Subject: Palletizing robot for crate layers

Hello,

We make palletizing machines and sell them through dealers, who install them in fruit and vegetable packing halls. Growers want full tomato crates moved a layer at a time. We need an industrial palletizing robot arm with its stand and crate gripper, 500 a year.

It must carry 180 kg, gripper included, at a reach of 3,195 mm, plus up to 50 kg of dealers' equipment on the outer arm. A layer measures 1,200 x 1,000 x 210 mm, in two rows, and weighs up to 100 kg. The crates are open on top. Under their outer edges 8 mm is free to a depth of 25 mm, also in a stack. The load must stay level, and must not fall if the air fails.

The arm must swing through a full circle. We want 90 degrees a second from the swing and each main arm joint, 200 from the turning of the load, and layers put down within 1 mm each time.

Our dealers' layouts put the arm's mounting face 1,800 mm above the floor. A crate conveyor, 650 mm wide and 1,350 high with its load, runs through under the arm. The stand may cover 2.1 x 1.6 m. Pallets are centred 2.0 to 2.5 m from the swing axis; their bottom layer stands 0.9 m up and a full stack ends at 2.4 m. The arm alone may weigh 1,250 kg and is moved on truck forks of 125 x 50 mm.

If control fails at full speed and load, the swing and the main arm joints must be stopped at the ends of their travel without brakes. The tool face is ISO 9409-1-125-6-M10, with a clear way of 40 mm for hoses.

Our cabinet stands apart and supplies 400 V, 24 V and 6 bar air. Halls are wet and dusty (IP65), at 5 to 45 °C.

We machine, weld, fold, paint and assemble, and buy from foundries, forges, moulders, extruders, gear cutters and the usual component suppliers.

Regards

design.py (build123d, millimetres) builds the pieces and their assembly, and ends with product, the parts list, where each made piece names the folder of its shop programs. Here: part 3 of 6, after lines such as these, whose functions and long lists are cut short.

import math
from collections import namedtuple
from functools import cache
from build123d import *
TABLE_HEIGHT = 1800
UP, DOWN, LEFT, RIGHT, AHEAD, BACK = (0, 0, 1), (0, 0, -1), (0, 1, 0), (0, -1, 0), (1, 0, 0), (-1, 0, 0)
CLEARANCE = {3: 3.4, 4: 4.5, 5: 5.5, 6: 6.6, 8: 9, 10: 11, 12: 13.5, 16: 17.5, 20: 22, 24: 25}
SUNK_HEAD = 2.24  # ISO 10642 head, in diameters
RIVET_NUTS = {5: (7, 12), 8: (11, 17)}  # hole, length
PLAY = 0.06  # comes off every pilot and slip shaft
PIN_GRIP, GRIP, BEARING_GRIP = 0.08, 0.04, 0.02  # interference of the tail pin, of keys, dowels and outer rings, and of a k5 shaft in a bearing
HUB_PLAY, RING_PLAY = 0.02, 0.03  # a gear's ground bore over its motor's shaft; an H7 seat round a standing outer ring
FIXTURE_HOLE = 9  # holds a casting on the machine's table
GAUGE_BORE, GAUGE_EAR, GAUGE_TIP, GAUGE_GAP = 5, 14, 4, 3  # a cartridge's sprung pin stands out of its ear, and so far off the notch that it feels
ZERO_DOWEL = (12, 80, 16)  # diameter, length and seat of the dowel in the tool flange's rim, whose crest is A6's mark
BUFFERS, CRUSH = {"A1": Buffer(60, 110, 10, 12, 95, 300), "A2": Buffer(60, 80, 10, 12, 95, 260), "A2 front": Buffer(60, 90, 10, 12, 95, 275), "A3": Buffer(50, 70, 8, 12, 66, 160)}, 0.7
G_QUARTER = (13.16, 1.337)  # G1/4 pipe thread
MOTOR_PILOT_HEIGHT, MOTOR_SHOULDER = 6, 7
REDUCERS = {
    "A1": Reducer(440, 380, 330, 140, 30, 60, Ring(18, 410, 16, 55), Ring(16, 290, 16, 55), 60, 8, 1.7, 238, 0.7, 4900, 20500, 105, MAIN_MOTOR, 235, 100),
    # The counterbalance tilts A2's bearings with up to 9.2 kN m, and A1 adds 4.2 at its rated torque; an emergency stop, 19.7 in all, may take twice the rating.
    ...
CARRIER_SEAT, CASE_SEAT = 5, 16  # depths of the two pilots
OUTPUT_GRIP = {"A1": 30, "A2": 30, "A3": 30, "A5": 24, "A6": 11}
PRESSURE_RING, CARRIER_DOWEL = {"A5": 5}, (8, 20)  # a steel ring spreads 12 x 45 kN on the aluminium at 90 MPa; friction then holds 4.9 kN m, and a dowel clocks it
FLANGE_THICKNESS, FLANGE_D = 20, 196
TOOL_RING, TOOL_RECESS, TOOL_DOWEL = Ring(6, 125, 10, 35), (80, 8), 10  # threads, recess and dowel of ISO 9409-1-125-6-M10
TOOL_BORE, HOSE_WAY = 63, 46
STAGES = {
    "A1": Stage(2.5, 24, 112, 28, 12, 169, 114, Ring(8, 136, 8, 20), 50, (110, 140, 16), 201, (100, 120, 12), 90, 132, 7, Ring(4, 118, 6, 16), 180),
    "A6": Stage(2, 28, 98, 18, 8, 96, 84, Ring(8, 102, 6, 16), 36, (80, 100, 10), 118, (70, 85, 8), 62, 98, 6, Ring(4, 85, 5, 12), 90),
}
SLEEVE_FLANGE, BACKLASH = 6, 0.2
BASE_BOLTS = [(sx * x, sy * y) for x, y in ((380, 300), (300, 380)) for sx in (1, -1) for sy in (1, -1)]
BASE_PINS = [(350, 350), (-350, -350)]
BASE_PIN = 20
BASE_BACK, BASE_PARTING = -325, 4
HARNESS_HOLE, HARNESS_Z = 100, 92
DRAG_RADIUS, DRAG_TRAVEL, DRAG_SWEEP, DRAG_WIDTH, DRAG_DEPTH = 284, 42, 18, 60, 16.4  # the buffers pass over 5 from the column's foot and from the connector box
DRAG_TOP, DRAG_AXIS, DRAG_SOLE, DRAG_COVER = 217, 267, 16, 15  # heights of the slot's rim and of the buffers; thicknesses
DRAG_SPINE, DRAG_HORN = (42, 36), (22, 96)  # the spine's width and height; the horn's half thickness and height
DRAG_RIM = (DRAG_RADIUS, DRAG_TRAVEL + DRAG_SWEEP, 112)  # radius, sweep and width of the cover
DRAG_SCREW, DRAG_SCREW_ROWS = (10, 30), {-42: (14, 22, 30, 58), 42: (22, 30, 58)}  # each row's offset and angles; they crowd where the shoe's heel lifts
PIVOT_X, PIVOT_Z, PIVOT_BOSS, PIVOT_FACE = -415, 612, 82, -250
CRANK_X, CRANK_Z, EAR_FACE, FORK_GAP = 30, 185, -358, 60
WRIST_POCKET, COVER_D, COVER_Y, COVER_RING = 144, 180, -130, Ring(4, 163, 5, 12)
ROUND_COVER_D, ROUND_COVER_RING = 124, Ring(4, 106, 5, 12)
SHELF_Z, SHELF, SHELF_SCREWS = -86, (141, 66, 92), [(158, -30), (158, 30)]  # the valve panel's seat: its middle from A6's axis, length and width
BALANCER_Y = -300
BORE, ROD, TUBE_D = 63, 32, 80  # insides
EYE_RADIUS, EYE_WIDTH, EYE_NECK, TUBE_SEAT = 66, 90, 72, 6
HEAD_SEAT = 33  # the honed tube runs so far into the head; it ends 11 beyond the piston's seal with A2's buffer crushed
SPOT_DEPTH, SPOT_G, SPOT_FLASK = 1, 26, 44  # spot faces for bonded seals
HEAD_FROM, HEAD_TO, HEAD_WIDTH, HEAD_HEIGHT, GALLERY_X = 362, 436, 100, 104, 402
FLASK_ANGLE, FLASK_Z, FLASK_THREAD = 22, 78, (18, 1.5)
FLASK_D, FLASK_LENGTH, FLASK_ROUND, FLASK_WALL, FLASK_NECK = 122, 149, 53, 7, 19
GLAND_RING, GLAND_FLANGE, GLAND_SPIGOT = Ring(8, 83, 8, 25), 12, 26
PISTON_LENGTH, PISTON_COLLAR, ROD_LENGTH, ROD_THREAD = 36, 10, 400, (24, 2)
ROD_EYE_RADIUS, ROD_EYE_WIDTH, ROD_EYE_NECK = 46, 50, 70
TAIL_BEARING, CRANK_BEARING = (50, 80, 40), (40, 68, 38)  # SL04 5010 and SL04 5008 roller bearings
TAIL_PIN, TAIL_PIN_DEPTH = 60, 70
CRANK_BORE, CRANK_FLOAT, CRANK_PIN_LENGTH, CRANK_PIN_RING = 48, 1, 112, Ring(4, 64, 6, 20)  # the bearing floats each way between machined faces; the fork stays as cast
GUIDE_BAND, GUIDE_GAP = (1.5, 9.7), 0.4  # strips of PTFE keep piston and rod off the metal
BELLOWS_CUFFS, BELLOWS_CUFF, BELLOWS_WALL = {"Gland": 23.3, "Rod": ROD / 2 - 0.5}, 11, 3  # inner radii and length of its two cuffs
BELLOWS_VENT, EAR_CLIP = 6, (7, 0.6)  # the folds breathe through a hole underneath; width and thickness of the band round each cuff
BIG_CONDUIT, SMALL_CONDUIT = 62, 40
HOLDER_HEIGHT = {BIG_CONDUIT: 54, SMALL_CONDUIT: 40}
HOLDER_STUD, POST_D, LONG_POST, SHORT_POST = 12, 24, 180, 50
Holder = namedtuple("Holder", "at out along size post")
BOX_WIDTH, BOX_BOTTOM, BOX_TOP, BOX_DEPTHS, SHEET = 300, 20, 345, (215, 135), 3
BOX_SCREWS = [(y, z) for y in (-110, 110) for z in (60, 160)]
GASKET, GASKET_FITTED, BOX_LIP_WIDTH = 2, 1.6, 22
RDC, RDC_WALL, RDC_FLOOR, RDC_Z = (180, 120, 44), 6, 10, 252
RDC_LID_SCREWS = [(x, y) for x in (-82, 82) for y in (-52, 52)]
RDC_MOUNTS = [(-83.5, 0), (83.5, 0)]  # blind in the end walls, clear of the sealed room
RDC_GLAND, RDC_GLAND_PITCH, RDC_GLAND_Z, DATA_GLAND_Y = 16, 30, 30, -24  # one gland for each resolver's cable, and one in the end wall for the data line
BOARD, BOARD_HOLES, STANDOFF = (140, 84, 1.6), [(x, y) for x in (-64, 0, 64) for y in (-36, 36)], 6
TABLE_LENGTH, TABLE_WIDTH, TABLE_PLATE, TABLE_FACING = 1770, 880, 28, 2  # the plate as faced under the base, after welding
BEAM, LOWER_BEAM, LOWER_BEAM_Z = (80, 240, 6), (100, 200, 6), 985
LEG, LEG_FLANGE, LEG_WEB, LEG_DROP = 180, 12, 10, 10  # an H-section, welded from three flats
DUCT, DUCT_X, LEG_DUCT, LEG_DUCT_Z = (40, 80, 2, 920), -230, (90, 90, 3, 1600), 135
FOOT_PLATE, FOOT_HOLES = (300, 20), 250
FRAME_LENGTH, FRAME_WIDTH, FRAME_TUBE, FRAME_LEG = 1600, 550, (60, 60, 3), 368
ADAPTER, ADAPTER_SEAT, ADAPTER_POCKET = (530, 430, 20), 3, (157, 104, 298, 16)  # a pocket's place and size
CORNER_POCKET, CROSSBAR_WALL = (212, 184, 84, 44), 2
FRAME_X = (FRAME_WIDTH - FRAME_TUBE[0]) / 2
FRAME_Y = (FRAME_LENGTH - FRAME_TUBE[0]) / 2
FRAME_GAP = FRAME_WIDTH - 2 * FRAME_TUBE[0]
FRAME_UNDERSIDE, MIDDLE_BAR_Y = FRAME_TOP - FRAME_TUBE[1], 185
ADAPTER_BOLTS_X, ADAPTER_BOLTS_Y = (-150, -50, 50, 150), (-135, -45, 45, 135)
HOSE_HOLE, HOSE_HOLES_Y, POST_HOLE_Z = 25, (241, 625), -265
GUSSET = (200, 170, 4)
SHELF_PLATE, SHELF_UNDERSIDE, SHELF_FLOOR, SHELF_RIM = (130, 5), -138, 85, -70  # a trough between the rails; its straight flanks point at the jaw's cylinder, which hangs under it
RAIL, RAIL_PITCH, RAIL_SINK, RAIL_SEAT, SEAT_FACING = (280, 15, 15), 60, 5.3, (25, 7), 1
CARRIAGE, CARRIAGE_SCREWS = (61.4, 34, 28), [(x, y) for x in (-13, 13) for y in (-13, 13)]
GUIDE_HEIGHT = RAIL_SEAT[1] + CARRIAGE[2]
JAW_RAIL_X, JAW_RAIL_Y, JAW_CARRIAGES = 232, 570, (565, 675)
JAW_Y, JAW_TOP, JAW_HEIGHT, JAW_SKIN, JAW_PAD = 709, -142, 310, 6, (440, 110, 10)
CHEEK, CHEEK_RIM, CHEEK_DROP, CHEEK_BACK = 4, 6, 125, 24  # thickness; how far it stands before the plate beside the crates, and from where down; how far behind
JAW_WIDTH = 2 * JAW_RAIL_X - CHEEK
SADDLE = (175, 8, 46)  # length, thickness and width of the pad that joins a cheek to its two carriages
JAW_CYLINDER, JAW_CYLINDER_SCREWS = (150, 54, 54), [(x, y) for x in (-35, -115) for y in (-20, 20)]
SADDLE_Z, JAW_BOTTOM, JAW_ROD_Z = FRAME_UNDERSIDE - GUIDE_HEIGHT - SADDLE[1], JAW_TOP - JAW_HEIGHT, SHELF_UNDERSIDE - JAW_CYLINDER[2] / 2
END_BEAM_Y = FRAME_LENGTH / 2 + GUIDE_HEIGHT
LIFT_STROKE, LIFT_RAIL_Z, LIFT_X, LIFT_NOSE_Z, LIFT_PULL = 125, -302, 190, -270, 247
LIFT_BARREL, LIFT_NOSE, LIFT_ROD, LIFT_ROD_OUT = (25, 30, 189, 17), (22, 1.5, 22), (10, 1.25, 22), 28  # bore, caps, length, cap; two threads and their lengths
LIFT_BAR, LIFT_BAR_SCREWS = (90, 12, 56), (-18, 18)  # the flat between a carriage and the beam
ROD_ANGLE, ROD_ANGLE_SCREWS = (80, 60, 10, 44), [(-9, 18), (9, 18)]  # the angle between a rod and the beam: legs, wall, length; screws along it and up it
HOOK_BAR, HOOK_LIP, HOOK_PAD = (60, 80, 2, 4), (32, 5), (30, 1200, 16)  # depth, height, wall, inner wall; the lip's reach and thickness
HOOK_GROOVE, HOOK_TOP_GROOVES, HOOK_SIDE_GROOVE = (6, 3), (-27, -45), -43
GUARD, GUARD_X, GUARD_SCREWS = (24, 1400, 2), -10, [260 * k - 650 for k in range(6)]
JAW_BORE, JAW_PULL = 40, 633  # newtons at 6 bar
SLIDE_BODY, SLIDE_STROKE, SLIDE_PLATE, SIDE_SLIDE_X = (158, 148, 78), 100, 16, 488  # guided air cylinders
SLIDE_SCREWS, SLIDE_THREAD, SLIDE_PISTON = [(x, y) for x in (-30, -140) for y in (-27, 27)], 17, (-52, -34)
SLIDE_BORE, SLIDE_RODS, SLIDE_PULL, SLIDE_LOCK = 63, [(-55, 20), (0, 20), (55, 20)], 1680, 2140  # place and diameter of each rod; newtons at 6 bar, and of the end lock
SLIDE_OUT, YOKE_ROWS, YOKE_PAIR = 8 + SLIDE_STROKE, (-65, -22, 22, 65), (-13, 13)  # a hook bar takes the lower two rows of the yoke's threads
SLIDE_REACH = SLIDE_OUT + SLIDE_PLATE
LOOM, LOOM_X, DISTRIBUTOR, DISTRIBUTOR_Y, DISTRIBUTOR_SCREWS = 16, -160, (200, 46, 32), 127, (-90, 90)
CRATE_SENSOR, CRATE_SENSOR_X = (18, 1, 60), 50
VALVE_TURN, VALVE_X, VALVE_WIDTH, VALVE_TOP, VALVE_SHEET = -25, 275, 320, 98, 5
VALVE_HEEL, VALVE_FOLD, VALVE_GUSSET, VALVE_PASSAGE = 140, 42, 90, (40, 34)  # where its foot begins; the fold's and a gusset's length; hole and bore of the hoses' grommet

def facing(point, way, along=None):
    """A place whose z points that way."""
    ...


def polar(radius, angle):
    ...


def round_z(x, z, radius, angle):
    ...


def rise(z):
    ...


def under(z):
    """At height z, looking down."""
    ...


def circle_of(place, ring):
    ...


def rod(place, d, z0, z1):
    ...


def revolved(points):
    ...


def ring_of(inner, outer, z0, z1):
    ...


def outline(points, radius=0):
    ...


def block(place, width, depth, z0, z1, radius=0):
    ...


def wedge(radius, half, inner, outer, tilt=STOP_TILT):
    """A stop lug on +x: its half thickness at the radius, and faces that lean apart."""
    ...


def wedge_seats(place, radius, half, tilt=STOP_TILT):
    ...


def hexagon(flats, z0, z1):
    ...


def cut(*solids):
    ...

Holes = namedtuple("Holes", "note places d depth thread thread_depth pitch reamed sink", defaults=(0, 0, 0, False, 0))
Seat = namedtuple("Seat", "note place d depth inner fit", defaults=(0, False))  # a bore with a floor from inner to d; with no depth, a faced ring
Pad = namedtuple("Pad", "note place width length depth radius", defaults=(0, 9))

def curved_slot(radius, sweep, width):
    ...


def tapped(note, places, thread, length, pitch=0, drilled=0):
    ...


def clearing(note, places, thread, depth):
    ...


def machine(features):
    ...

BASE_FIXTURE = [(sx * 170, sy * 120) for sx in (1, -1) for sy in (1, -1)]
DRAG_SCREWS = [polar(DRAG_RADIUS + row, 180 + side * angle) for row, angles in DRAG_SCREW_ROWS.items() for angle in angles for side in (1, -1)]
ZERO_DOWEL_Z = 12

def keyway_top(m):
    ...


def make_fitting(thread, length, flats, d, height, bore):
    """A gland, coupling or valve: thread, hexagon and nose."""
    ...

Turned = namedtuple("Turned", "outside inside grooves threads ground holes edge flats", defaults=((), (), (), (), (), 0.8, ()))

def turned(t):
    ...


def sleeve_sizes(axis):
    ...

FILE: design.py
def wheel_sizes(axis):
    """The spur gears' teeth are hardened to 54 HRC, and their backlash leaves room for that; peak torque gives 680 MPa on A1's flanks and 510 on A6's."""
    s = STAGES[axis]
    return Turned([(s.module * (s.wheel + 2), s.width)], [(s.wheel_bore, s.web), (s.ring.circle + 3 * s.ring.screw, s.width - s.web)], ground=[(s.wheel_bore, 0, s.web, True)],
                  holes=[clearing("hub screws", circle_of(under(0), s.ring), s.ring.screw, s.web + 1)], edge=0.5)


def pinion_length(axis):
    return REDUCERS[axis].motor_at - MOTOR_SHOULDER - STAGES[axis].wheel_at + 1


def hub_length(m):
    """A little longer than the shaft's end, so that the washer clamps the hub to the shoulder."""
    return m.shaft_length - MOTOR_SHOULDER + 0.5


def pinion_sizes(axis):
    s, m, length = STAGES[axis], REDUCERS[axis].motor, pinion_length(axis)
    bore, recess = m.shaft + HUB_PLAY, length - hub_length(m)
    return Turned([(s.module * (s.pinion + 2), s.width + 2), (s.hub, length - s.width - 2)], [(m.shaft + 8, recess), (bore, hub_length(m))], ground=[(bore, recess, length, True)], edge=0.5)


def teeth(module, count):
    """An involute gear's outline, 20 degrees; a tooth lies on +x."""
    pitch = module * count / 2
    base, root, tip = pitch * math.cos(math.radians(20)), pitch - 1.25 * module, pitch + 1.1 * module

    def half(radius):
        lean = math.acos(min(base / radius, 1))
        return math.degrees((math.pi * module - BACKLASH) / (4 * pitch) + math.tan(math.radians(20)) - math.radians(20) - math.tan(lean) + lean)

    radii, edges = [root + (tip - root) * k / 6 for k in range(7)], []
    for k in range(count):
        at, gap = 360 * k / count, 360 / count
        edges += [Edge.make_spline([polar(r, at - half(r)) for r in radii]), Edge.make_line(polar(tip, at - half(tip)), polar(tip, at + half(tip))),
                  Edge.make_spline([polar(r, at + half(r)) for r in radii[::-1]]), Edge.make_line(polar(root, at + half(root)), polar(root, at + gap - half(root)))]
    return Face(Wire(edges))


@cache
def make_sleeve(axis):
    return turned(sleeve_sizes(axis))


@cache
def make_centre_gear(axis):
    s = STAGES[axis]
    with BuildPart() as gear:
        add(turned(wheel_sizes(axis)))
        extrude(rise(-1) * teeth(s.module, s.wheel), amount=s.width + 2, dir=UP, mode=Mode.INTERSECT)
    return gear.part


@cache
def make_pinion(axis):
    s, m = STAGES[axis], REDUCERS[axis].motor
    with BuildPart() as pinion:
        add(turned(pinion_sizes(axis)))
        extrude(rise(-1) * teeth(s.module, s.pinion), amount=pinion_length(axis) + 2, dir=UP, mode=Mode.INTERSECT)
        cut(block(Pos(keyway_top(m) / 2, 0), keyway_top(m), m.key[0], 0, pinion_length(axis)))  # DIN 6885 keyway
    return pinion.part


FLANGE_RING = REDUCERS["A6"].output_ring
ZERO_DOWEL_PLACE = round_z(0, ZERO_DOWEL_Z, FLANGE_D / 2, -90)
TOOL_FLANGE = Turned([(FLANGE_D, FLANGE_THICKNESS + CARRIER_SEAT)], [TOOL_RECESS, (TOOL_BORE, FLANGE_THICKNESS - TOOL_RECESS[1]), (REDUCERS["A6"].carrier, CARRIER_SEAT)], holes=[
    *(Seat("counterbore", place, 15, FLANGE_THICKNESS - OUTPUT_GRIP["A6"]) for place in circle_of(under(0), FLANGE_RING)),
    clearing("carrier screws", circle_of(under(0), FLANGE_RING), 8, 21), tapped("tool screws", circle_of(under(0), TOOL_RING), 10, 23.5, drilled=26),
    Holes("tool dowel", [under(0) * Pos(TOOL_RING.circle / 2, 0)], TOOL_DOWEL, 22, reamed=True), Holes("zeroing dowel", [ZERO_DOWEL_PLACE], ZERO_DOWEL[0], ZERO_DOWEL[2] + 1, reamed=True)])
CARTRIDGE_LENGTH, GAUGE_GUIDE, GAUGE_HEAD = 38, 20, 3
CARTRIDGE = Turned([(12, GAUGE_EAR), (20, 10), (16, CARTRIDGE_LENGTH - GAUGE_EAR - 10)], (), [(10.4, 11, GAUGE_EAR, False)], [(True, 12, 1, 0, 11)], edge=0.6, flats=(17, GAUGE_EAR - 1, GAUGE_EAR + 11),
                   holes=[Holes("guide", [rise(CARTRIDGE_LENGTH)], GAUGE_BORE, CARTRIDGE_LENGTH + 3, reamed=True), Seat("spring room", rise(CARTRIDGE_LENGTH), 9, CARTRIDGE_LENGTH - GAUGE_GUIDE)])
GAUGE_STEM = GAUGE_TIP + CARTRIDGE_LENGTH - GAUGE_HEAD
GAUGE_PIN = Turned([(2, 1.5), (GAUGE_BORE - RING_PLAY, GAUGE_STEM - 1.5), (8.5, GAUGE_HEAD)], (), [(4, GAUGE_TIP - 0.75, GAUGE_TIP, False)], edge=0.3)
GAUGE_SPRING = {"wire": 0.6, "outer": 8, "active_coils": 7, "free_length": 20, "fitted_length": CARTRIDGE_LENGTH - GAUGE_HEAD - GAUGE_GUIDE, "ends": "closed"}
TUBE_LENGTH = HEAD_FROM + HEAD_SEAT - EYE_NECK + TUBE_SEAT
TUBE = Turned([(TUBE_D, TUBE_LENGTH)], [(BORE, TUBE_LENGTH)], edge=1, ground=[(BORE, 0, TUBE_LENGTH, True)])
PISTON_RING_AT = PISTON_LENGTH + PISTON_COLLAR / 2  # an O-ring keeps the oil from the thread
PISTON_BANDS, GLAND_BAND = (2.5, 30), 4
PISTON = Turned([(BORE - GUIDE_GAP, PISTON_LENGTH + PISTON_COLLAR)], [(ROD_THREAD[0], PISTON_LENGTH), (ROD, PISTON_COLLAR)],
                [(BORE - 8, 16.6, 23.4, False), *((BORE - 2 * GUIDE_BAND[0], z, z + GUIDE_BAND[1], False) for z in PISTON_BANDS), (ROD + 3.2, PISTON_RING_AT - 1.4, PISTON_RING_AT + 1.4, True)],
                [(False, *ROD_THREAD, 0, PISTON_LENGTH)], holes=[Holes("pin spanner", [under(0) * Pos(x, 0) for x in (-22, 22)], 6, 8)], edge=0.5)
# The rod's flats never reach the seal; the bellows is pushed back for the spanner.
PISTON_ROD = Turned([(ROD_THREAD[0], 34), (ROD - PLAY, ROD_LENGTH), (ROD_THREAD[0], 30)], (), [(21, 29, 34, False), (21, ROD_LENGTH + 34, ROD_LENGTH + 39, False)],
                    [(True, *ROD_THREAD, 0, 29), (True, *ROD_THREAD, ROD_LENGTH + 39, ROD_LENGTH + 64)], edge=1.5, flats=(27, ROD_LENGTH + 4, ROD_LENGTH + 20))
GLAND = Turned([(BORE + 3 - PLAY, GLAND_SPIGOT), (HEAD_WIDTH - 1, GLAND_FLANGE), (48, 10)], [(ROD + GUIDE_GAP, GLAND_SPIGOT + GLAND_FLANGE + 10)],
               [(BORE - 1.8, 10, 14.2, False), (ROD + 8, 20, 26.3, True), (ROD + 2 * GUIDE_BAND[0], GLAND_BAND, GLAND_BAND + GUIDE_BAND[1], True)],
               holes=[clearing("gland screws", circle_of(rise(GLAND_SPIGOT + GLAND_FLANGE), GLAND_RING), 8, GLAND_FLANGE + 0.5)])
TAIL_COLLAR = PIVOT_FACE - BALANCER_Y - TAIL_BEARING[2] / 2
TAIL_PIN_SIZES = Turned([(TAIL_PIN + PIN_GRIP, TAIL_PIN_DEPTH), (68, TAIL_COLLAR - 6), (57, 6), (TAIL_BEARING[0], TAIL_BEARING[2] - 1)],
                        holes=[tapped("end screw", [rise(TAIL_PIN_DEPTH + TAIL_COLLAR + TAIL_BEARING[2] - 1)], 12, 32)])
TAIL_WASHER = Turned([(57, 6)], [(13.5, 6)], edge=0.5)
# The pin's shoulder and a bush on the floor of the same bore stand each side of the bearing.
CRANK_SHOULDER = BALANCER_Y - EAR_FACE - CRANK_BEARING[2] / 2 - CRANK_FLOAT
CRANK_PIN = Turned([(80, 8), (CRANK_BORE - 0.04, CRANK_SHOULDER), (CRANK_BEARING[0] - 0.02, CRANK_PIN_LENGTH - CRANK_SHOULDER)], holes=[clearing("retaining screws", circle_of(under(0), CRANK_PIN_RING), 6, 8.5)])
SPACER_WIDTH = CRANK_PIN_LENGTH + 2 - CRANK_SHOULDER - CRANK_BEARING[2] - 2 * CRANK_FLOAT
SPACER = Turned([(CRANK_BORE + GRIP, SPACER_WIDTH)], [(CRANK_BEARING[0] + GRIP, SPACER_WIDTH)], edge=0.5)


def post_sizes(length):
    return Turned([(HOLDER_STUD, 18), (POST_D, length)], (), [(9.4, 14, 18, False)], [(True, HOLDER_STUD, 1.75, 0, 14)], holes=[tapped("holder", [rise(18 + length)], HOLDER_STUD, 21)], edge=1.2,
                  flats=(21, 28, 44))


@cache
def make_tool_flange():
    return turned(TOOL_FLANGE)


@cache
def make_cartridge():
    """The dial gauge clamps on its neck and pushes the pin onto the next link's notch; the spring lifts it off again."""
    return turned(CARTRIDGE)


@cache
def make_gauge_pin():
    return turned(GAUGE_PIN)


@cache
def make_gauge_spring():
    with BuildPart() as spring:
        add(ring_of(GAUGE_SPRING["outer"] - 2 * GAUGE_SPRING["wire"], GAUGE_SPRING["outer"], 0, GAUGE_SPRING["fitted_length"]))
    return spring.part


@cache
def make_cylinder_tube():
    return turned(TUBE)


@cache
def make_piston():
    return turned(PISTON)


@cache
def make_piston_rod():
    return turned(PISTON_ROD)


@cache
def make_gland():
    return turned(GLAND)


@cache
def make_tail_pin():
    return turned(TAIL_PIN_SIZES)


@cache
def make_tail_washer():
    return turned(TAIL_WASHER)


@cache
def make_crank_pin():
    return turned(CRANK_PIN)


@cache
def make_spacer():
    return turned(SPACER)


@cache
def make_post(length):
    return turned(post_sizes(length))


# ================================================================ counterbalance: milled pieces, with x along the cylinder and z along the pins
def flank_angle(radius, neck, half):
    """The way that an eye's flat flanks look, from its neck."""
    return math.degrees(math.atan2(half, neck) + math.acos(radius / math.hypot(neck, half)))


def eye_outline(radius, neck, half):
    """A round eye with two tangents to a flat neck."""
    angle = flank_angle(radius, neck, half)
    a, b = polar(radius, angle), polar(radius, -angle)
    return Face(Wire([Edge.make_three_point_arc(a, (-radius, 0), b), Edge.make_line(b, (neck, -half)), Edge.make_line((neck, -half), (neck, half)), Edge.make_line((neck, half), a)]))


CYLINDER_EYE = (EYE_RADIUS, EYE_NECK, 48)

# The air behind the piston goes in and out by a filter under the eye, clear of the bearing; a nipple feeds the groove of the bearing's outer ring
BREATHER_PORT, GREASE_PORT = Rot(0, 0, -flank_angle(*CYLINDER_EYE)) * facing((EYE_RADIUS, 37, 0), AHEAD), facing((-EYE_RADIUS, 0, 0), BACK)
CYLINDER_EYE_CUTS = [Seat("bearing seat", rise(EYE_WIDTH / 2), TAIL_BEARING[1] - GRIP, (EYE_WIDTH + TAIL_BEARING[2]) / 2, 0, True), Seat("pin way", under(-EYE_WIDTH / 2), 73, 27),
                     Seat("tube seat", facing((EYE_NECK, 0, 0), AHEAD), TUBE_D + 0.2, TUBE_SEAT), tapped("cover screws", circle_of(rise(EYE_WIDTH / 2), ROUND_COVER_RING), 5, 12),
                     Holes("vent", [facing((EYE_NECK - TUBE_SEAT, -27, 0), AHEAD)], 8, 22), tapped("breather port", [BREATHER_PORT], G_QUARTER[0], 13, G_QUARTER[1]), Holes("breather way", [BREATHER_PORT], 7, 27),
                     tapped("grease port", [GREASE_PORT], 6, 9, drilled=EYE_RADIUS - TAIL_BEARING[1] / 2 + 1)]
ROD_EYE = (ROD_EYE_RADIUS, ROD_EYE_NECK, 24)
SET_SCREW_PLACE = Pos(ROD_EYE_NECK - 16, 0, ROD_EYE_WIDTH / 2)
ROD_EYE_CUTS = [Seat("relief that passes the spacer", under(-ROD_EYE_WIDTH / 2), 2 * ROD_EYE_RADIUS + 8, (ROD_EYE_WIDTH - CRANK_BEARING[2]) / 2),
                Seat("bearing seat", under(-CRANK_BEARING[2] / 2), CRANK_BEARING[1] - GRIP, CRANK_BEARING[2], 0, True), Seat("pin way", rise(ROD_EYE_WIDTH / 2), 62, 7),
                tapped("rod thread", [facing((ROD_EYE_NECK, 0, 0), AHEAD)], ROD_THREAD[0], 32, ROD_THREAD[1], 42), tapped("set screw", [SET_SCREW_PLACE], 6, 15)]
FLASK_SLANT = math.tan(math.radians(FLASK_ANGLE))
HEAD_OUTLINE = [(HEAD_FROM, 52), (HEAD_FROM + (HEAD_HEIGHT - 52) * FLASK_SLANT, HEAD_HEIGHT), (HEAD_TO - 16, HEAD_HEIGHT), (HEAD_TO, 56)]
HEAD_OUTLINE = HEAD_OUTLINE[::-1] + [(x, -y) for x, y in HEAD_OUTLINE]
FLASK_PORTS = [facing((HEAD_FROM + (FLASK_Z - 52) * FLASK_SLANT, side * FLASK_Z, 0), (*polar(1, 180 - side * FLASK_ANGLE), 0), UP) * rise(-SPOT_DEPTH) for side in (1, -1)]
GALLERY_PORTS = [facing((GALLERY_X, side * (HEAD_HEIGHT - SPOT_DEPTH), 0), (0, side, 0), UP) for side in (1, -1)]
GAUGE_PORT, FILL_PORT = (Pos(GALLERY_X, side * 50, HEAD_WIDTH / 2 - SPOT_DEPTH) for side in (1, -1))  # on the outer face
GLAND_FACE = facing((HEAD_TO, 0, 0), AHEAD)


def oil_port(note, place, spot_face, size, way, depth):
    """Spot face, thread and oil way, which are cut in one set-up; the place lies on the spot face."""
    return [Seat(f"{note}'s spot face", place * rise(SPOT_DEPTH), spot_face, SPOT_DEPTH), tapped(note, [place], size[0], 14, size[1]), Holes(f"{note}'s oil way", [place], way, depth)]


HEAD_CUTS = [Seat("gland bore", GLAND_FACE, BORE + 3, 44, 0, True), Seat("tube seat", facing((HEAD_FROM, 0, 0), BACK), TUBE_D + 0.2, HEAD_SEAT), tapped("gland screws", circle_of(GLAND_FACE, GLAND_RING), 8, 16),
             *(f for place in FLASK_PORTS for f in oil_port("accumulator port", place, SPOT_FLASK, FLASK_THREAD, 7, 32)),
             *(f for place in GALLERY_PORTS for f in oil_port("gallery port", place, SPOT_G, G_QUARTER, 8, 73)),
             *(f for place in (GAUGE_PORT, FILL_PORT) for f in oil_port("side port", place, SPOT_G, G_QUARTER, 6, HEAD_WIDTH / 2 - 2))]


@cache
def make_cylinder_eye():
    with BuildPart() as eye:
        extrude(eye_outline(*CYLINDER_EYE), amount=EYE_WIDTH / 2, both=True)
        machine(CYLINDER_EYE_CUTS)
    return eye.part


@cache
def make_rod_eye():
    with BuildPart() as eye:
        extrude(eye_outline(*ROD_EYE), amount=ROD_EYE_WIDTH / 2, both=True)
        machine(ROD_EYE_CUTS)
    return eye.part


@cache
def make_cylinder_head():
    with BuildPart() as head:
        extrude(outline(HEAD_OUTLINE, 6), amount=HEAD_WIDTH / 2, both=True)
        machine(HEAD_CUTS)
    return head.part


@cache
def make_accumulator():
    end = FLASK_NECK + FLASK_LENGTH
    with BuildPart() as flask:
        add(rod(Pos(), FLASK_D, FLASK_NECK, end))
        fillet(flask.edges().filter_by(GeomType.CIRCLE), FLASK_ROUND)
        gas = rod(Pos(), FLASK_D - 2 * FLASK_WALL, FLASK_NECK + FLASK_WALL, end - FLASK_WALL)
        add([rod(Pos(), FLASK_THREAD[0], -12, 0), hexagon(36, 0, FLASK_NECK + 4), rod(rise(end), 32, -4, 16), rod(rise(end - FLASK_LENGTH / 2), FLASK_D + 2, -3, 3)])
        cut(gas.fillet(FLASK_ROUND - FLASK_WALL, gas.edges().filter_by(GeomType.CIRCLE)), rod(Pos(), 7, -12, 30))
    return flask.part


@cache
def make_gauge():
    """Back entry; the dial looks along z."""
    dial = rise(26)
    with BuildPart() as gauge:
        add([rod(Pos(), G_QUARTER[0], -12, 0), hexagon(22, 0, 16), rod(dial, 63, -12, 16)])
        cut(rod(dial, 57, 14, 17))
    return gauge.part


@cache
def make_bellows(length):
    radii = [BELLOWS_CUFFS["Gland"], 52, 37, 52, 37, 52, 37, 50, 34, 45, 29, 38, 23, 31, BELLOWS_CUFFS["Rod"]]
    inside = [(radii[0], 0), *((r, BELLOWS_CUFF + (length - 2 * BELLOWS_CUFF) * k / (len(radii) - 1)) for k, r in enumerate(radii)), (radii[-1], length)]
    with BuildPart() as bellows:
        add(revolved(inside + [(r + BELLOWS_WALL, z) for r, z in inside[::-1]]))
        cut(rod(facing((-radii[1], 0, inside[2][1]), BACK), BELLOWS_VENT, -9, 9))
    return bellows.part


@cache
def make_ear_clip(cuff):
    """Drawn pinched shut, with its ear underneath, on -x."""
    (width, band), radius = EAR_CLIP, BELLOWS_CUFFS[cuff] + BELLOWS_WALL
    with BuildPart() as clip:
        with BuildSketch():
            Circle(radius + band)
            with Locations((-radius - 1, 0)):
                RectangleRounded(4, 10, 1)
            Circle(radius, mode=Mode.SUBTRACT)
        extrude(amount=width / 2, both=True)
    return clip.part


# ================================================================ sheet and plate
# A flat piece: its outline, its thickness, holes (x, y, d) and holes that are drilled afterwards
Flat = namedtuple("Flat", "face thickness holes drilled", defaults=((), ()))
# A strip with bends along y: corners (x, z) of its middle line, and holes (x, y, z, d) on that line
Strip = namedtuple("Strip", "line width thickness radius holes drilled", defaults=((),))


def rectangle(width, length, radius=0):
    return outline([(-width / 2, -length / 2), (width / 2, -length / 2), (width / 2, length / 2), (-width / 2, length / 2)], radius)


def lid(d, ring, thickness=2):
    return Flat(Face(Wire.make_circle(d / 2)), thickness, [(p.position.X, p.position.Y, CLEARANCE[ring.screw]) for p in circle_of(Pos(), ring)])


def blank(f):
    with BuildSketch() as sketch:
        add(f.face)
        for x, y, d in f.holes:
            with Locations((x, y)):
                Circle(d / 2, mode=Mode.SUBTRACT)
    return sketch.face()


def flat(f):
    with BuildPart() as part:
        extrude(blank(f), amount=f.thickness, dir=UP)
        machine(f.drilled)
    return part.part


def leg_of(strip, x, z):
    """The number of the leg on which a point lies, and that leg's direction."""
    legs = [Edge.make_line(a, b) for a, b in zip(strip.line, strip.line[1:])]
    k = min(range(len(legs)), key=lambda i: legs[i].distance_to((x, z)))
    return k, legs[k].tangent_at(0)


def bent(strip):
    middle = Wire.make_polygon(strip.line, close=False)
    middle = middle.fillet_2d(strip.radius + strip.thickness / 2, [v for v in middle.vertices() if any((Vector(v) - Vector(p)).length < 0.01 for p in strip.line[1:-1])])
    with BuildPart() as part:
        path = Plane.XZ * middle
        with BuildSketch(Plane(path @ 0, LEFT, path % 0)):
            Rectangle(strip.width, strip.thickness)
        sweep(path=path)
        for x, y, z, d in strip.holes:
            way = leg_of(strip, x, z)[1]
            cut(rod(facing((x, y, z), (-way.Y, 0, way.X)), d, -strip.thickness, strip.thickness))
        machine(strip.drilled)
    return part.part


# The connector box: a folded strip, two welded sides and a sloping panel
BOX_X = BASE_BACK - SHEET / 2
BOX_LOW, BOX_HIGH = Vector(BOX_X - BOX_DEPTHS[0], 0, BOX_BOTTOM), Vector(BOX_X - BOX_DEPTHS[1], 0, BOX_TOP)
BOX_SLOPE, PANEL_LENGTH, BOX_LIP = (BOX_HIGH - BOX_LOW).normalized(), 326, 34
PANEL_PLACE = facing((BOX_LOW + BOX_HIGH) / 2, (-BOX_SLOPE.Z, 0, BOX_SLOPE.X), RIGHT) * rise(SHEET / 2)
BOX_LIP_X, BOX_LIP_LENGTH, BOX_LIP_SCREWS = (BOX_WIDTH - BOX_LIP_WIDTH) / 2, (BOX_HIGH - BOX_LOW).length - 2 * BOX_LIP, (-48, 48)
SHELL_SCREWS = [(x, y) for x in (-130, 0, 130) for y in (-144, 144)]
PANEL_SCREWS = SHELL_SCREWS + [(side * BOX_LIP_X, y) for side in (1, -1) for y in BOX_LIP_SCREWS]
MOTOR_SOCKET, DATA_SOCKET, AIR_PORT, EARTH_STUD = (-92, 55), (-20, -10), (68, -100), (110, -45)
SPARE_PORTS = [(66, 100), (110, 100), (66, 55), (110, 55), (-20, -100), (24, -100), (110, -100)]
MOTOR_SOCKET_SCREWS = [(x, y) for x in (-16, 16) for y in (-65, 65)]  # size 24 B rectangular connector
SOCKET_WINDOW, SOCKET_INSERT = rectangle(36, 112, 1.5), (34, 110, 18)  # its panel cut-out; its insert stands so far behind the housing
BOX_SHELL = Strip([(p.X, p.Z) for p in (BOX_LOW + BOX_SLOPE * BOX_LIP, BOX_LOW, Vector(BOX_X, 0, BOX_BOTTOM), Vector(BOX_X, 0, BOX_TOP), BOX_HIGH, BOX_HIGH - BOX_SLOPE * BOX_LIP)],
                  BOX_WIDTH, SHEET, 4, [(BOX_X, 0, HARNESS_Z, HARNESS_HOLE), *((BOX_X, y, z, 9) for y, z in BOX_SCREWS), *((BOX_X, y, RDC_Z, 6.6) for y, _ in RDC_MOUNTS)],
                  [Holes("rivet nuts", [PANEL_PLACE * Pos(*p) for p in SHELL_SCREWS], RIVET_NUTS[5][0], 5)])
BOX_SIDE = Flat(outline([(BASE_BACK, BOX_BOTTOM - 4), (BASE_BACK, BOX_TOP + 4), (BOX_HIGH.X, BOX_TOP + 4), (BOX_LOW.X - 2, BOX_BOTTOM - 4)], 4), SHEET)
PANEL = Flat(rectangle(BOX_WIDTH + 2 * SHEET, PANEL_LENGTH, 6) - Pos(*MOTOR_SOCKET) * SOCKET_WINDOW, SHEET,
             [*((*p, 6) for p in PANEL_SCREWS), *((*p, 25) for p in SPARE_PORTS), *((*p, 20.4) for p in (DATA_SOCKET, AIR_PORT)), (*EARTH_STUD, 8.4),
              *((MOTOR_SOCKET[0] + x, MOTOR_SOCKET[1] + y, 4.5) for x, y in MOTOR_SOCKET_SCREWS)])
BOX_SIDE_LIP = Flat(rectangle(BOX_LIP_WIDTH, BOX_LIP_LENGTH), SHEET, [(0, y, RIVET_NUTS[5][0]) for y in BOX_LIP_SCREWS])
PANEL_GASKET = Flat(rectangle(BOX_WIDTH, PANEL_LENGTH - 12, 6) - rectangle(BOX_WIDTH - 2 * BOX_LIP_WIDTH, BOX_LIP_LENGTH, 6), GASKET, [(*p, 5.5) for p in PANEL_SCREWS])
SOCKET_GASKET = Flat(rectangle(45, 140, 4) - SOCKET_WINDOW, GASKET, [(*p, 4.5) for p in MOTOR_SOCKET_SCREWS])
STOP_COVER = Flat(curved_slot(*DRAG_RIM) - curved_slot(*DRAG_RIM[:2], DRAG_SPINE[0] + 3) - Pos(BASE_BACK - 46, 0) * rectangle(100, BOX_WIDTH), DRAG_COVER,
                  drilled=[clearing("screws", [Pos(*p, DRAG_COVER) for p in DRAG_SCREWS], DRAG_SCREW[0], DRAG_COVER + 1)._replace(sink=SUNK_HEAD * DRAG_SCREW[0])])
# The stop shoe is one block: a long sole, a spine that stiffens it, and a horn that carries the two buffers.
# 95 kN gives 410 MPa in the spine; the heel lifts the cover with 26 kN, at 190 MPa and with 14 kN on its worst screw.
SHOE_OUTLINE, SHOE_Z = curved_slot(DRAG_RADIUS, DRAG_SWEEP, DRAG_WIDTH), DRAG_TOP - DRAG_DEPTH
SPINE_OUTLINE = curved_slot(DRAG_RADIUS, DRAG_SWEEP, DRAG_SPINE[0])
HORN_OUTLINE = (SPINE_OUTLINE & Rot(0, 0, 180) * outline(wedge(DRAG_RADIUS, DRAG_HORN[0], DRAG_RADIUS - DRAG_WIDTH, DRAG_RADIUS + DRAG_WIDTH))).face()
A1_BUFFERS = wedge_seats(rise(DRAG_AXIS - SHOE_Z) * Rot(0, 0, 180), DRAG_RADIUS, DRAG_HORN[0])
SHOE_CUTS = [tapped("buffers", A1_BUFFERS, BUFFERS["A1"].stud, 15)]
WRIST_COVER, ROUND_COVER = lid(COVER_D, COVER_RING), lid(ROUND_COVER_D, ROUND_COVER_RING)
WRIST_SCREWS = REDUCERS["A5"].output_ring
WRIST_RING = Flat(Face(Wire.make_circle(WRIST_SCREWS.circle / 2 + 9.5)), PRESSURE_RING["A5"], [(0, 0, WRIST_SCREWS.circle - 19)],
                  drilled=[clearing("screws", circle_of(rise(PRESSURE_RING["A5"]), WRIST_SCREWS), WRIST_SCREWS.screw, PRESSURE_RING["A5"] + 1)])
RDC_LID = Flat(rectangle(*RDC[:2], 6), 3, [(*p, 4.5) for p in RDC_LID_SCREWS])
RDC_GASKET = Flat(rectangle(*RDC[:2], 6) - rectangle(154, RDC[1] - 16, 9), 1, RDC_LID.holes)
VALVES_AT, REGULATOR_AT, JUNCTION_AT, INLET_GLANDS = (66, 6), (-112, -42), (-52, 48), [(-142, 60), (-108, 60)]
VALVE_SCREWS = [(VALVES_AT[0] + y, VALVES_AT[1] + z) for y in (-60, 60) for z in (-50, 50)]
PANEL_UNIT_SCREWS = [(y + side * 20, z) for y, z in (REGULATOR_AT, JUNCTION_AT) for side in (1, -1)]
VALVE_FOOT = SHELF_Z + VALVE_SHEET / 2
HOSE_HOLDER = Holder((205, -52, SHELF_Z + VALVE_SHEET), UP, BACK, SMALL_CONDUIT, 0)  # on the foot, in line with the grommet
PASSAGE_AT = HOSE_HOLDER.at[1], HOSE_HOLDER.at[2] + HOLDER_HEIGHT[SMALL_CONDUIT] + 4
VALVE_BRACKET = Strip([(VALVE_HEEL, VALVE_FOOT), (VALVE_X, VALVE_FOOT), (VALVE_X, VALVE_TOP), (VALVE_X - VALVE_FOLD, VALVE_TOP)], VALVE_WIDTH, VALVE_SHEET, 8,
                      [*((*p, VALVE_FOOT, CLEARANCE[8]) for p in SHELF_SCREWS), (*HOSE_HOLDER.at[:2], VALVE_FOOT, CLEARANCE[HOLDER_STUD]),
                       *((VALVE_X, *p, CLEARANCE[6]) for p in VALVE_SCREWS + PANEL_UNIT_SCREWS), *((VALVE_X, *p, 20.4) for p in INLET_GLANDS), (VALVE_X, *PASSAGE_AT, VALVE_PASSAGE[0])])
PANEL_GUSSET = Flat(outline([(10, 0), (VALVE_GUSSET, 0), (VALVE_GUSSET, 6), (6, VALVE_GUSSET), (0, VALVE_GUSSET), (0, 10)]), VALVE_SHEET)


@cache
def make_box_shell():
    return bent(BOX_SHELL)


@cache
def make_box_side():
    return flat(BOX_SIDE)


@cache
def make_box_lip():
    return flat(BOX_SIDE_LIP)


@cache
def make_panel_gasket():
    return flat(PANEL_GASKET)


@cache
def make_socket_gasket():
    return flat(SOCKET_GASKET)


@cache
def make_pressure_ring():
    return flat(WRIST_RING)


@cache
def make_connector_panel():
    return flat(PANEL)


@cache
def make_stop_cover():
    return flat(STOP_COVER)


@cache
def make_stop_shoe():
    with BuildPart() as shoe:
        extrude(SHOE_OUTLINE, amount=DRAG_SOLE, dir=UP)
        extrude(SPINE_OUTLINE, amount=DRAG_SPINE[1], dir=UP)
        extrude(HORN_OUTLINE, amount=DRAG_HORN[1], dir=UP)
        machine(SHOE_CUTS)
    return shoe.part


def pinion_washer(axis):
    m = REDUCERS[axis].motor
    return Flat(Face(Wire.make_circle(m.shaft / 2 + 3.5)), m.end_screw / 2, [(0, 0, CLEARANCE[m.end_screw])])


@cache
def make_pinion_washer(axis):
    return flat(pinion_washer(axis))


@cache
def make_wrist_cover():
    return flat(WRIST_COVER)


@cache
def make_round_cover():
    return flat(ROUND_COVER)


@cache
def make_converter_lid():
    return flat(RDC_LID)


@cache
def make_converter_gasket():
    return flat(RDC_GASKET)


@cache
def make_valve_bracket():
    return bent(VALVE_BRACKET)


@cache
def make_panel_gusset():
    return flat(PANEL_GUSSET)


# ================================================================ electrics and pneumatics
GLAND_PLACES = [*(facing(((k - 2) * RDC_GLAND_PITCH, -RDC[1] / 2, RDC_GLAND_Z), RIGHT) for k in range(len(REDUCERS))), facing((RDC[0] / 2, DATA_GLAND_Y, RDC_GLAND_Z), AHEAD)]
CONVERTER_BOX_CUTS = [Pad("board room", rise(RDC[2]), 154, RDC[1] - 2 * RDC_WALL - 4, RDC[2] - RDC_FLOOR), tapped("lid screws", [Pos(*p, RDC[2]) for p in RDC_LID_SCREWS], 4, 11),
                      tapped("standoffs", [Pos(*p, RDC_FLOOR) for p in BOARD_HOLES], 3, 6.5), tapped("mounting", [under(0) * Pos(*p) for p in RDC_MOUNTS], 6, 12),
                      tapped("glands", GLAND_PLACES, RDC_GLAND, 11, 1.5)]


@cache
def make_converter_box():
    with BuildPart() as box:
        extrude(rectangle(*RDC[:2], 6), amount=RDC[2], dir=UP)
        machine(CONVERTER_BOX_CUTS)
    return box.part


@cache
def make_converter_board():
    return flat(Flat(rectangle(*BOARD[:2]), BOARD[2], [(*p, 3.2) for p in BOARD_HOLES]))


@cache
def make_standoff():
    with BuildPart() as standoff:
        add([hexagon(5.5, 0, STANDOFF), rod(Pos(), 3, -5, 0)])
        cut(rod(Pos(), 3, 0.8, STANDOFF))
    return standoff.part


@cache
def make_motor_socket():
    """Rectangular bulkhead housing with its insert, locking lever and hood."""
    with BuildPart() as socket:
        add(block(Pos(), 43, 120, 0, 92, 6))
        fillet(socket.edges().group_by(Axis.Z)[-1], 5)
        add([block(Pos(), 45, 140, 0, 5, 4), block(Pos(), 53, 96, 20, 30, 4), rod(Pos(0, -25), 38, 88, 114), block(Pos(), *SOCKET_INSERT[:2], -SOCKET_INSERT[2], 0, 1)])
        cut(*(rod(Pos(*p), 4.5, 0, 5) for p in MOTOR_SOCKET_SCREWS))
    return socket.part


@cache
def make_blind_plug():
    return revolved([(0, 0), (11.4, 0), (11.4, -7), (12.1, -7), (12.8, -3.6), (12.8, -3.1), (12.4, -3.1), (12.4, 0), (16, 0), (15, 2), (0, 2.5)])


SWITCH_PORT = facing((40, -60, 14), RIGHT)


@cache
def make_valve_terminal():
    """Four 5/2 valves on a manifold; it stands on z = 0."""
    with BuildPart() as valves:
        add(block(Pos(), 140, 120, 0, 26, 4))
        add([block(Pos(x, 0), 22, 104, 26, 58, 3) for x in (-39, -13, 13, 39)])
        add([rod(Pos(x, y), 14, 58, 72) for x in (-39, -13, 13, 39) for y in (-18, 18)])
        cut(*(rod(Pos(x, y), 6, 0, 16) for x in (-60, 60) for y in (-50, 50)), rod(SWITCH_PORT, G_QUARTER[0], -12, 0))
    return valves.part


@cache
def make_filter_regulator():
    """Filter regulator with bowl, knob and gauge."""
    upright = facing((0, 0, 28), LEFT)
    with BuildPart() as regulator:
        add([block(Pos(), 56, 56, 0, 54, 5), rod(upright, 42, -110, 0), rod(upright, 34, 0, 70), rod(Pos(), 42, 54, 74)])
        cut(*(rod(Pos(x, 0), 6, 0, 16) for x in (-20, 20)))
    return regulator.part


@cache
def make_junction_box():
    with BuildPart() as box:
        add([rod(Pos(), 60, 0, 32), rod(Pos(), 64, 32, 40)])
        fillet(box.edges().sort_by(Axis.Z)[-1], 3)
        cut(*(rod(Pos(x, 0), 6, 0, 16) for x in (-20, 20)))
    return box.part


@cache
def make_distributor():
    """A block with two rows of sockets or push-in ports."""
    length, width, height = DISTRIBUTOR
    with BuildPart() as box:
        add(block(Pos(), length, width, 0, height, 4))
        with Locations((0, 0, height)), GridLocations(28, 22, 6, 2):
            Cylinder(6, 12)
        cut(*(rod(Pos(x, 0), CLEARANCE[6], 0, height) for x in DISTRIBUTOR_SCREWS))
    return box.part


@cache
def make_crate_sensor():
    d, _, length = CRATE_SENSOR
    with BuildPart() as sensor:
        add([rod(Pos(), d, 0, length), rod(Pos(), 12, length, length + 12)])
    return sensor.part


@cache
def make_pad(size):
    with BuildPart() as pad:
        add(block(Pos(), *size[:2], 0, size[2]))
    return pad.part


RAIL_SCREWS = [RAIL_PITCH * k for k in range(-2, 3)]


def rail_bar(length, play=0):
    """The rail's waisted section, along x."""
    half, height = RAIL[1] / 2 + play, RAIL[2]
    side = [(half, -play), (half, 0.45 * height), (half - 2, 0.6 * height), (half, 0.8 * height), (half, height + play)]
    return Solid.extrude(Plane.YZ.offset(-length / 2) * outline(side + [(-y, z) for y, z in side[::-1]]), (length, 0, 0))


@cache
def make_guide_rail():
    with BuildPart() as rail:
        add(rail_bar(RAIL[0]))
        with Locations(*((x, 0, RAIL[2]) for x in RAIL_SCREWS)):
            CounterBoreHole(CLEARANCE[4] / 2, 3.75, RAIL_SINK)
    return rail.part


@cache
def make_guide_carriage():
    length, width, height = CARRIAGE
    with BuildPart() as carriage:
        add([block(Pos(), length - 22, width, 4.3, height), block(Pos(), length, width - 1, 4.3, height - 1.2)])
        cut(rail_bar(length, 0.05), *(rod(Pos(*p), 4, height - 5, height) for p in CARRIAGE_SCREWS))
    return carriage.part


@cache
def make_lift_barrel():
    """The nose's shoulder lies on z = 0, and the rod comes out along z."""
    bore, outside, length, cap = LIFT_BARREL
    with BuildPart() as barrel:
        add([rod(Pos(), bore + 1.5, -length, 0), rod(Pos(), outside, -cap, 0), rod(Pos(), outside, -length, cap - length), rod(Pos(), LIFT_NOSE[0], 0, LIFT_NOSE[2])])
        add([block(Pos(0, -bore / 2 - 3), 8, 8, z - 14, z + 14) for z in (-2 * cap, 2 * cap - length)])  # end switches
        cut(rod(Pos(), bore, cap - length, -cap), rod(Pos(), LIFT_ROD[0] + 0.1, -cap, LIFT_NOSE[2]))
    return barrel.part


@cache
def make_lift_rod():
    """Drawn fully out."""
    bore, _, length, cap = LIFT_BARREL
    with BuildPart() as piston:
        add([rod(Pos(), bore - 0.1, cap - length + LIFT_STROKE, -cap), rod(Pos(), LIFT_ROD[0], -cap, LIFT_ROD_OUT + LIFT_STROKE + LIFT_ROD[2])])
    return piston.part


JAW_AXIS = facing((0, 0, JAW_CYLINDER[2] / 2), AHEAD)


@cache
def make_jaw_cylinder():
    """It lies on z = 0 and pushes along x."""
    length, width, height = JAW_CYLINDER
    with BuildPart() as body:
        add(block(JAW_AXIS, width, height, -length, 0, 3))
        add([block(Pos(x, 0), 26, 6, height, height + 3) for x in (-25, 25 - length)])  # end switches
        cut(rod(JAW_AXIS, 16.1, -25, 0), rod(JAW_AXIS, JAW_BORE, -40 - SLIDE_STROKE, -20), *(rod(Pos(*p), 6, 0, 12) for p in JAW_CYLINDER_SCREWS))
    return body.part


@cache
def make_jaw_rod():
    """Drawn fully out."""
    with BuildPart() as piston:
        add([rod(JAW_AXIS, JAW_BORE - 0.1, -40, -20), rod(JAW_AXIS, 16, -20, SLIDE_OUT)])
        cut(rod(JAW_AXIS, 8, SLIDE_OUT - 16, SLIDE_OUT))
    return piston.part


CLOSING_PORT, LOCK_CAP = Pos(-22, 0, SLIDE_BODY[2]), Pos(-135, 0, SLIDE_BODY[2])
YOKE = facing((SLIDE_REACH, 0, SLIDE_BODY[2] / 2), AHEAD)
YOKE_HOLES = [YOKE * Pos(u, v) for u in YOKE_ROWS for v in YOKE_PAIR]


@cache
def make_slide_body():
    """A guided air cylinder; it lies on z = 0 and pushes along x. A sprung pin under the cap locks the rod when it is in, until air comes to the opening port."""
    length, width, height = SLIDE_BODY
    with BuildPart() as body:
        add(block(facing((0, 0, height / 2), AHEAD), width, height, -length, 0, 4))
        add([block(LOCK_CAP, 34, 46, 0, 8, 4), rod(LOCK_CAP, 24, 8, 16)])
        cut(*(rod(facing((0, y, height / 2), AHEAD), d + 0.1, -length if y else SLIDE_PISTON[0], 0) for y, d in SLIDE_RODS),
            rod(facing((0, 0, height / 2), AHEAD), SLIDE_BORE, SLIDE_PISTON[0] - SLIDE_STROKE, SLIDE_PISTON[1]), *(rod(Pos(*p), 8, 0, SLIDE_THREAD) for p in SLIDE_SCREWS))
        cut(rod(CLOSING_PORT, G_QUARTER[0], -12, 0))
    return body.part


@cache
def make_slide_rods():
    """Yoke plate, guide rods and piston, drawn fully out."""
    height, face = SLIDE_BODY[2], SLIDE_OUT
    axis = facing((0, 0, height / 2), AHEAD)
    with BuildPart() as rods:
        add([block(axis, SLIDE_BODY[1] - 4, height - 8, face, SLIDE_REACH, 4), rod(axis, SLIDE_BORE - 0.1, *SLIDE_PISTON), *(rod(axis * Pos(y, 0), d, SLIDE_PISTON[0], face) for y, d in SLIDE_RODS)])
        cut(*(rod(place, 8, -SLIDE_PLATE, 0) for place in YOKE_HOLES))
    return rods.part


CHECK_INLET = facing((-26, 0, 18), BACK)


@cache
def make_check_valve():
    """A banjo valve; the hose plugs into its side, and the pilot line into its top."""
    with BuildPart() as valve:
        add([make_fitting(G_QUARTER[0], 10, 19, 18, 32, 0), rod(CHECK_INLET, 12, -26, 0), rod(Pos(), 9, 32, 38)])
    return valve.part


# ================================================================ table and gripper: sections sawn to length along z
Section = namedtuple("Section", "width height wall length holes", defaults=((),))  # without a wall it is a flat bar
LEG_HEIGHT = TABLE_HEIGHT - TABLE_PLATE - LEG_DROP - FOOT_PLATE[1]
LEG_X, LEG_Y = (TABLE_LENGTH - LEG) / 2, (TABLE_WIDTH + LEG) / 2
TABLE_RAIL = Section(*BEAM, TABLE_LENGTH - 2 * BEAM[0])
TABLE_END = Section(*BEAM, TABLE_WIDTH)
TABLE_JOIST = Section(*BEAM, TABLE_WIDTH - 2 * BEAM[0])
LOWER_RAIL = Section(*LOWER_BEAM, 2 * LEG_X - LEG_WEB)
FLANGE_BAR = Section(LEG, LEG_FLANGE, 0, LEG_HEIGHT)
WEB_BAR = Section(LEG_WEB, LEG - 2 * LEG_FLANGE, 0, LEG_HEIGHT)
CABLE_DUCT, UPRIGHT_DUCT = Section(*DUCT), Section(*LEG_DUCT)
TABLE_FACE, TABLE_EARTH = TABLE_PLATE + TABLE_FACING, (-405, -180)
TABLE_TOP = Flat(rectangle(TABLE_WIDTH - 20, TABLE_WIDTH - 20, 20), TABLE_FACE, drilled=[
    Holes("fixture", [Pos(*p, TABLE_FACE) for p in BASE_FIXTURE], FIXTURE_HOLE, TABLE_FACE + 1),  # they also drain the base
    tapped("base bolts", [Pos(*p, TABLE_FACE) for p in BASE_BOLTS], 24, TABLE_FACE + 6), tapped("earth", [Pos(*TABLE_EARTH, TABLE_FACE)], 6, 14),  # a bolt ends 4 above the beam
    *(Pad("seat of the base", Pos(sx * 320, sy * 320, TABLE_FACE), 240, 240, TABLE_FACING) for sx in (1, -1) for sy in (1, -1)),
    Holes("locating pins", [Pos(*p, TABLE_PLATE) for p in BASE_PINS], BASE_PIN, TABLE_PLATE + 2, reamed=True)])
TABLE_FOOT = Flat(rectangle(FOOT_PLATE[0], FOOT_PLATE[0], 15), FOOT_PLATE[1], [(x * FOOT_HOLES / 2, y * FOOT_HOLES / 2, 22) for x in (1, -1) for y in (1, -1)])


def on_tube(way, *along):
    """Places on one side of a frame tube."""
    return [facing(Vector(way) * FRAME_TUBE[0] / 2 + Vector(0, 0, z), way) for z in along]


def each_way(middle, offsets):
    return [middle + side * offset for offset in offsets for side in (1, -1)]


FRAME_RAIL = Section(*FRAME_TUBE, FRAME_LENGTH, [Holes("rivet nuts", on_tube(LEFT, *(FRAME_LENGTH / 2 + y for y in ADAPTER_BOLTS_Y)), RIVET_NUTS[8][0], 5),
                                                 clearing("spare fixings", on_tube(LEFT, *each_way(FRAME_LENGTH / 2, (330, 470, 610, 720))), 10, 5),
                                                 Holes("hose ways", on_tube(AHEAD, *each_way(FRAME_LENGTH / 2, HOSE_HOLES_Y)), HOSE_HOLE, 5)])
FRAME_CROSS = Section(*FRAME_TUBE[:2], CROSSBAR_WALL, FRAME_GAP, [Holes("rivet nuts", on_tube(RIGHT, FRAME_GAP / 2 + LOOM_X + LOOM), RIVET_NUTS[5][0], 5)])
MIDDLE_CROSS = Section(*FRAME_TUBE, FRAME_GAP, [Holes("rivet nuts", on_tube(LEFT, *(FRAME_GAP / 2 + x for x in ADAPTER_BOLTS_X)), RIVET_NUTS[8][0], 5)])
FRAME_BOTTOM = FRAME_UNDERSIDE - FRAME_LEG
FRAME_POST = Section(*FRAME_TUBE, FRAME_LEG, [Holes("hose way", on_tube(LEFT, POST_HOLE_Z - FRAME_BOTTOM), HOSE_HOLE, 5)])
RAIL_CAP = Flat(rectangle(FRAME_TUBE[0] - 3, FRAME_TUBE[1] - 3, 3), 3, [(0, 0, HOSE_HOLE)])
GUIDE_SEAT = Flat(rectangle(RAIL[0], RAIL_SEAT[0], 3), RAIL_SEAT[1], drilled=[tapped("rail screws", [Pos(x, 0, RAIL_SEAT[1] + SEAT_FACING) for x in RAIL_SCREWS], 4, 10)])


def hook_wall(inset):
    """The hook bar's grooved top and back, from its inner wall round to its inner wall; inset: how far inside the skin."""
    (depth, height, _, _), half, sunk = HOOK_BAR, HOOK_GROOVE[0] / 2 + inset, HOOK_GROOVE[1]
    groove = [(half, 0), (half, sunk), (-half, sunk), (-half, 0)]
    return [*((x + u, -inset - v) for x in HOOK_TOP_GROOVES for u, v in groove), (inset - depth, -inset),
            *((inset - depth + v, HOOK_SIDE_GROOVE + u) for u, v in groove), (inset - depth, inset - height)]


# The hook bar is a hollow extrusion; it bows 1.5 under the layer's thrust, which its foam pad takes up. Its bevelled lip goes 20 under the crates' lowest rib.
HOOK_Y, HOOK_LENGTH, LIP_TOP = END_BEAM_Y - SLIDE_BODY[2] / 2, 2 * END_BEAM_Y - 10, HOOK_LIP[1] - HOOK_BAR[1]
HOOK_OUTLINE = [(0, 0), *hook_wall(0), (HOOK_LIP[0], -HOOK_BAR[1]), (HOOK_LIP[0], LIP_TOP - 3), (HOOK_LIP[0] - 8, LIP_TOP), (0, LIP_TOP)]
HOOK_HOLLOW = [(-HOOK_BAR[3], -HOOK_BAR[2]), *hook_wall(HOOK_BAR[2]), (-HOOK_BAR[3], HOOK_BAR[2] - HOOK_BAR[1])]
HOOK_SCREWS = [(y, z + v) for z in each_way(HOOK_LENGTH / 2, [HOOK_Y]) for y in YOKE_ROWS[:2] for v in YOKE_PAIR]
GUARD_PLACE = facing((GUARD_X, 0, HOOK_LENGTH / 2), LEFT)
HOOK_CUTS = [clearing("yoke screws", [facing((0, *p), AHEAD) for p in HOOK_SCREWS], 8, 6), Holes("ways for the screws", [facing((-HOOK_BAR[0], *p), BACK) for p in HOOK_SCREWS], 16, 5),
             Holes("rivet nuts", [GUARD_PLACE * Pos(0, y) for y in GUARD_SCREWS], RIVET_NUTS[5][0], 5)]
# The strip on the bar's top stands 4 off the crates, and keeps them from leaning out
GUARD_STRIP = Flat(Pos(GUARD[0] / 4, 0) * rectangle(*GUARD[:2], 4), GUARD[2], [(0, y, CLEARANCE[5]) for y in GUARD_SCREWS])
ADAPTER_BOLTS = [(side * FRAME_X, y) for side in (1, -1) for y in ADAPTER_BOLTS_Y] + [(x, side * MIDDLE_BAR_Y) for side in (1, -1) for x in ADAPTER_BOLTS_X]

ADAPTER_PLATE = Flat(rectangle(*ADAPTER[:2], 6), ADAPTER[2], [(0, 0, TOOL_BORE)], drilled=[
    clearing("fixture", [Pos(*p, ADAPTER[2]) for p in ADAPTER_BOLTS], 8, 21), Seat("flange seat", rise(ADAPTER[2]), FLANGE_D + 0.1, ADAPTER_SEAT, TOOL_BORE - 4, True),
    *(Pad("pocket", under(0) * Pos(side * ADAPTER_POCKET[0], 0), *ADAPTER_POCKET[1:], 16) for side in (1, -1)),
    *(Pad("corner pocket", under(0) * Pos(sx * CORNER_POCKET[0], sy * CORNER_POCKET[1]), *CORNER_POCKET[2:], ADAPTER_POCKET[3]) for sx in (1, -1) for sy in (1, -1)),
    clearing("tool screws", circle_of(under(0), TOOL_RING), 10, 21), Holes("dowel", [under(0) * Pos(TOOL_RING.circle / 2, 0)], TOOL_DOWEL, 21, reamed=True),
    tapped("distributors", [under(0) * Pos(x, side * DISTRIBUTOR_Y) for side in (1, -1) for x in DISTRIBUTOR_SCREWS], 6, 15)])
GUSSET_PLATE = Flat(outline([(0, 0), (GUSSET[0], 0), (GUSSET[0], 20), (20, GUSSET[1]), (0, GUSSET[1])]), GUSSET[2], [(55, 62, 56), (122, 42, 20)])
SHELF_Y, SHELF_MIDDLE = JAW_Y - SLIDE_OUT - JAW_CYLINDER[0] / 2, SHELF_UNDERSIDE + SHELF_PLATE[1] / 2
SHELF_SLOPE = math.atan2(SHELF_RIM - SHELF_MIDDLE, FRAME_GAP / 2 - SHELF_FLOOR)
SHELF_HALF = [(SHELF_FLOOR, SHELF_MIDDLE), (FRAME_GAP / 2 - SHELF_PLATE[1] / 2 * math.sin(SHELF_SLOPE), SHELF_RIM)]  # a flank's lower edge meets the rail, and the weld fills the V above it
CYLINDER_SHELF = Strip([(s * x, z) for s in (-1, 1) for x, z in SHELF_HALF[::s]], *SHELF_PLATE, 8,
                       [*((y, x + JAW_CYLINDER[0] / 2, SHELF_MIDDLE, CLEARANCE[6]) for x, y in JAW_CYLINDER_SCREWS), (-CRATE_SENSOR_X, 0, SHELF_MIDDLE, CRATE_SENSOR[0] + 0.5)])
JAW_PLATE = Flat(Pos(0, JAW_HEIGHT / 2) * rectangle(JAW_WIDTH, JAW_HEIGHT), JAW_SKIN, [(0, JAW_ROD_Z - JAW_BOTTOM, CLEARANCE[8])])


def cheek_outline():
    """x runs outward from the plate's face, y up from the saddle's underside."""
    low, waist = JAW_BOTTOM - SADDLE_Z, (-CHEEK_RIM, -CHEEK_DROP)
    with BuildSketch() as sketch:
        Polygon((-SADDLE[0], 0), (-SADDLE[0], -15), waist, (-CHEEK_RIM, low), (CHEEK_BACK, low), (CHEEK_BACK, -20), (CHEEK_RIM, 0), align=None)
        fillet(sketch.vertices().sort_by_distance(waist)[0], 40)
    return sketch.face()


JAW_CHEEK = Flat(cheek_outline(), CHEEK)
JAW_SADDLE = Flat(Pos(0, -SADDLE[0] / 2) * rectangle(SADDLE[2], SADDLE[0], 4), SADDLE[1],
                  drilled=[clearing("carriage screws", [Pos(x, at - JAW_Y + y, SADDLE[1]) for at in JAW_CARRIAGES for x, y in CARRIAGE_SCREWS], 4, SADDLE[1] + 1)])
LIFT_BAR_AT = FRAME_WIDTH / 2 + GUIDE_HEIGHT + LIFT_BAR[1] / 2, END_BEAM_Y - LIFT_BAR[0] / 2
LIFT_BAR_THREADS = [facing((LIFT_BAR[0] / 2, 0, LIFT_BAR[2] / 2 + z), AHEAD) for z in LIFT_BAR_SCREWS]
LIFT_BRACKET = Section(*LIFT_BAR[:2], 0, LIFT_BAR[2], [
    clearing("carriage screws", [facing((FRAME_Y - LIFT_BAR_AT[1] + x, LIFT_BAR[1] / 2, LIFT_BAR[2] / 2 + z), LEFT) for x, z in CARRIAGE_SCREWS], 4, LIFT_BAR[1] + 1),
    tapped("beam screws", LIFT_BAR_THREADS, 6, 18)])
ROD_ANGLE_Z = LIFT_NOSE_Z - LIFT_ROD_OUT - LIFT_STROKE - (LIFT_ROD[2] + ROD_ANGLE[2]) / 2
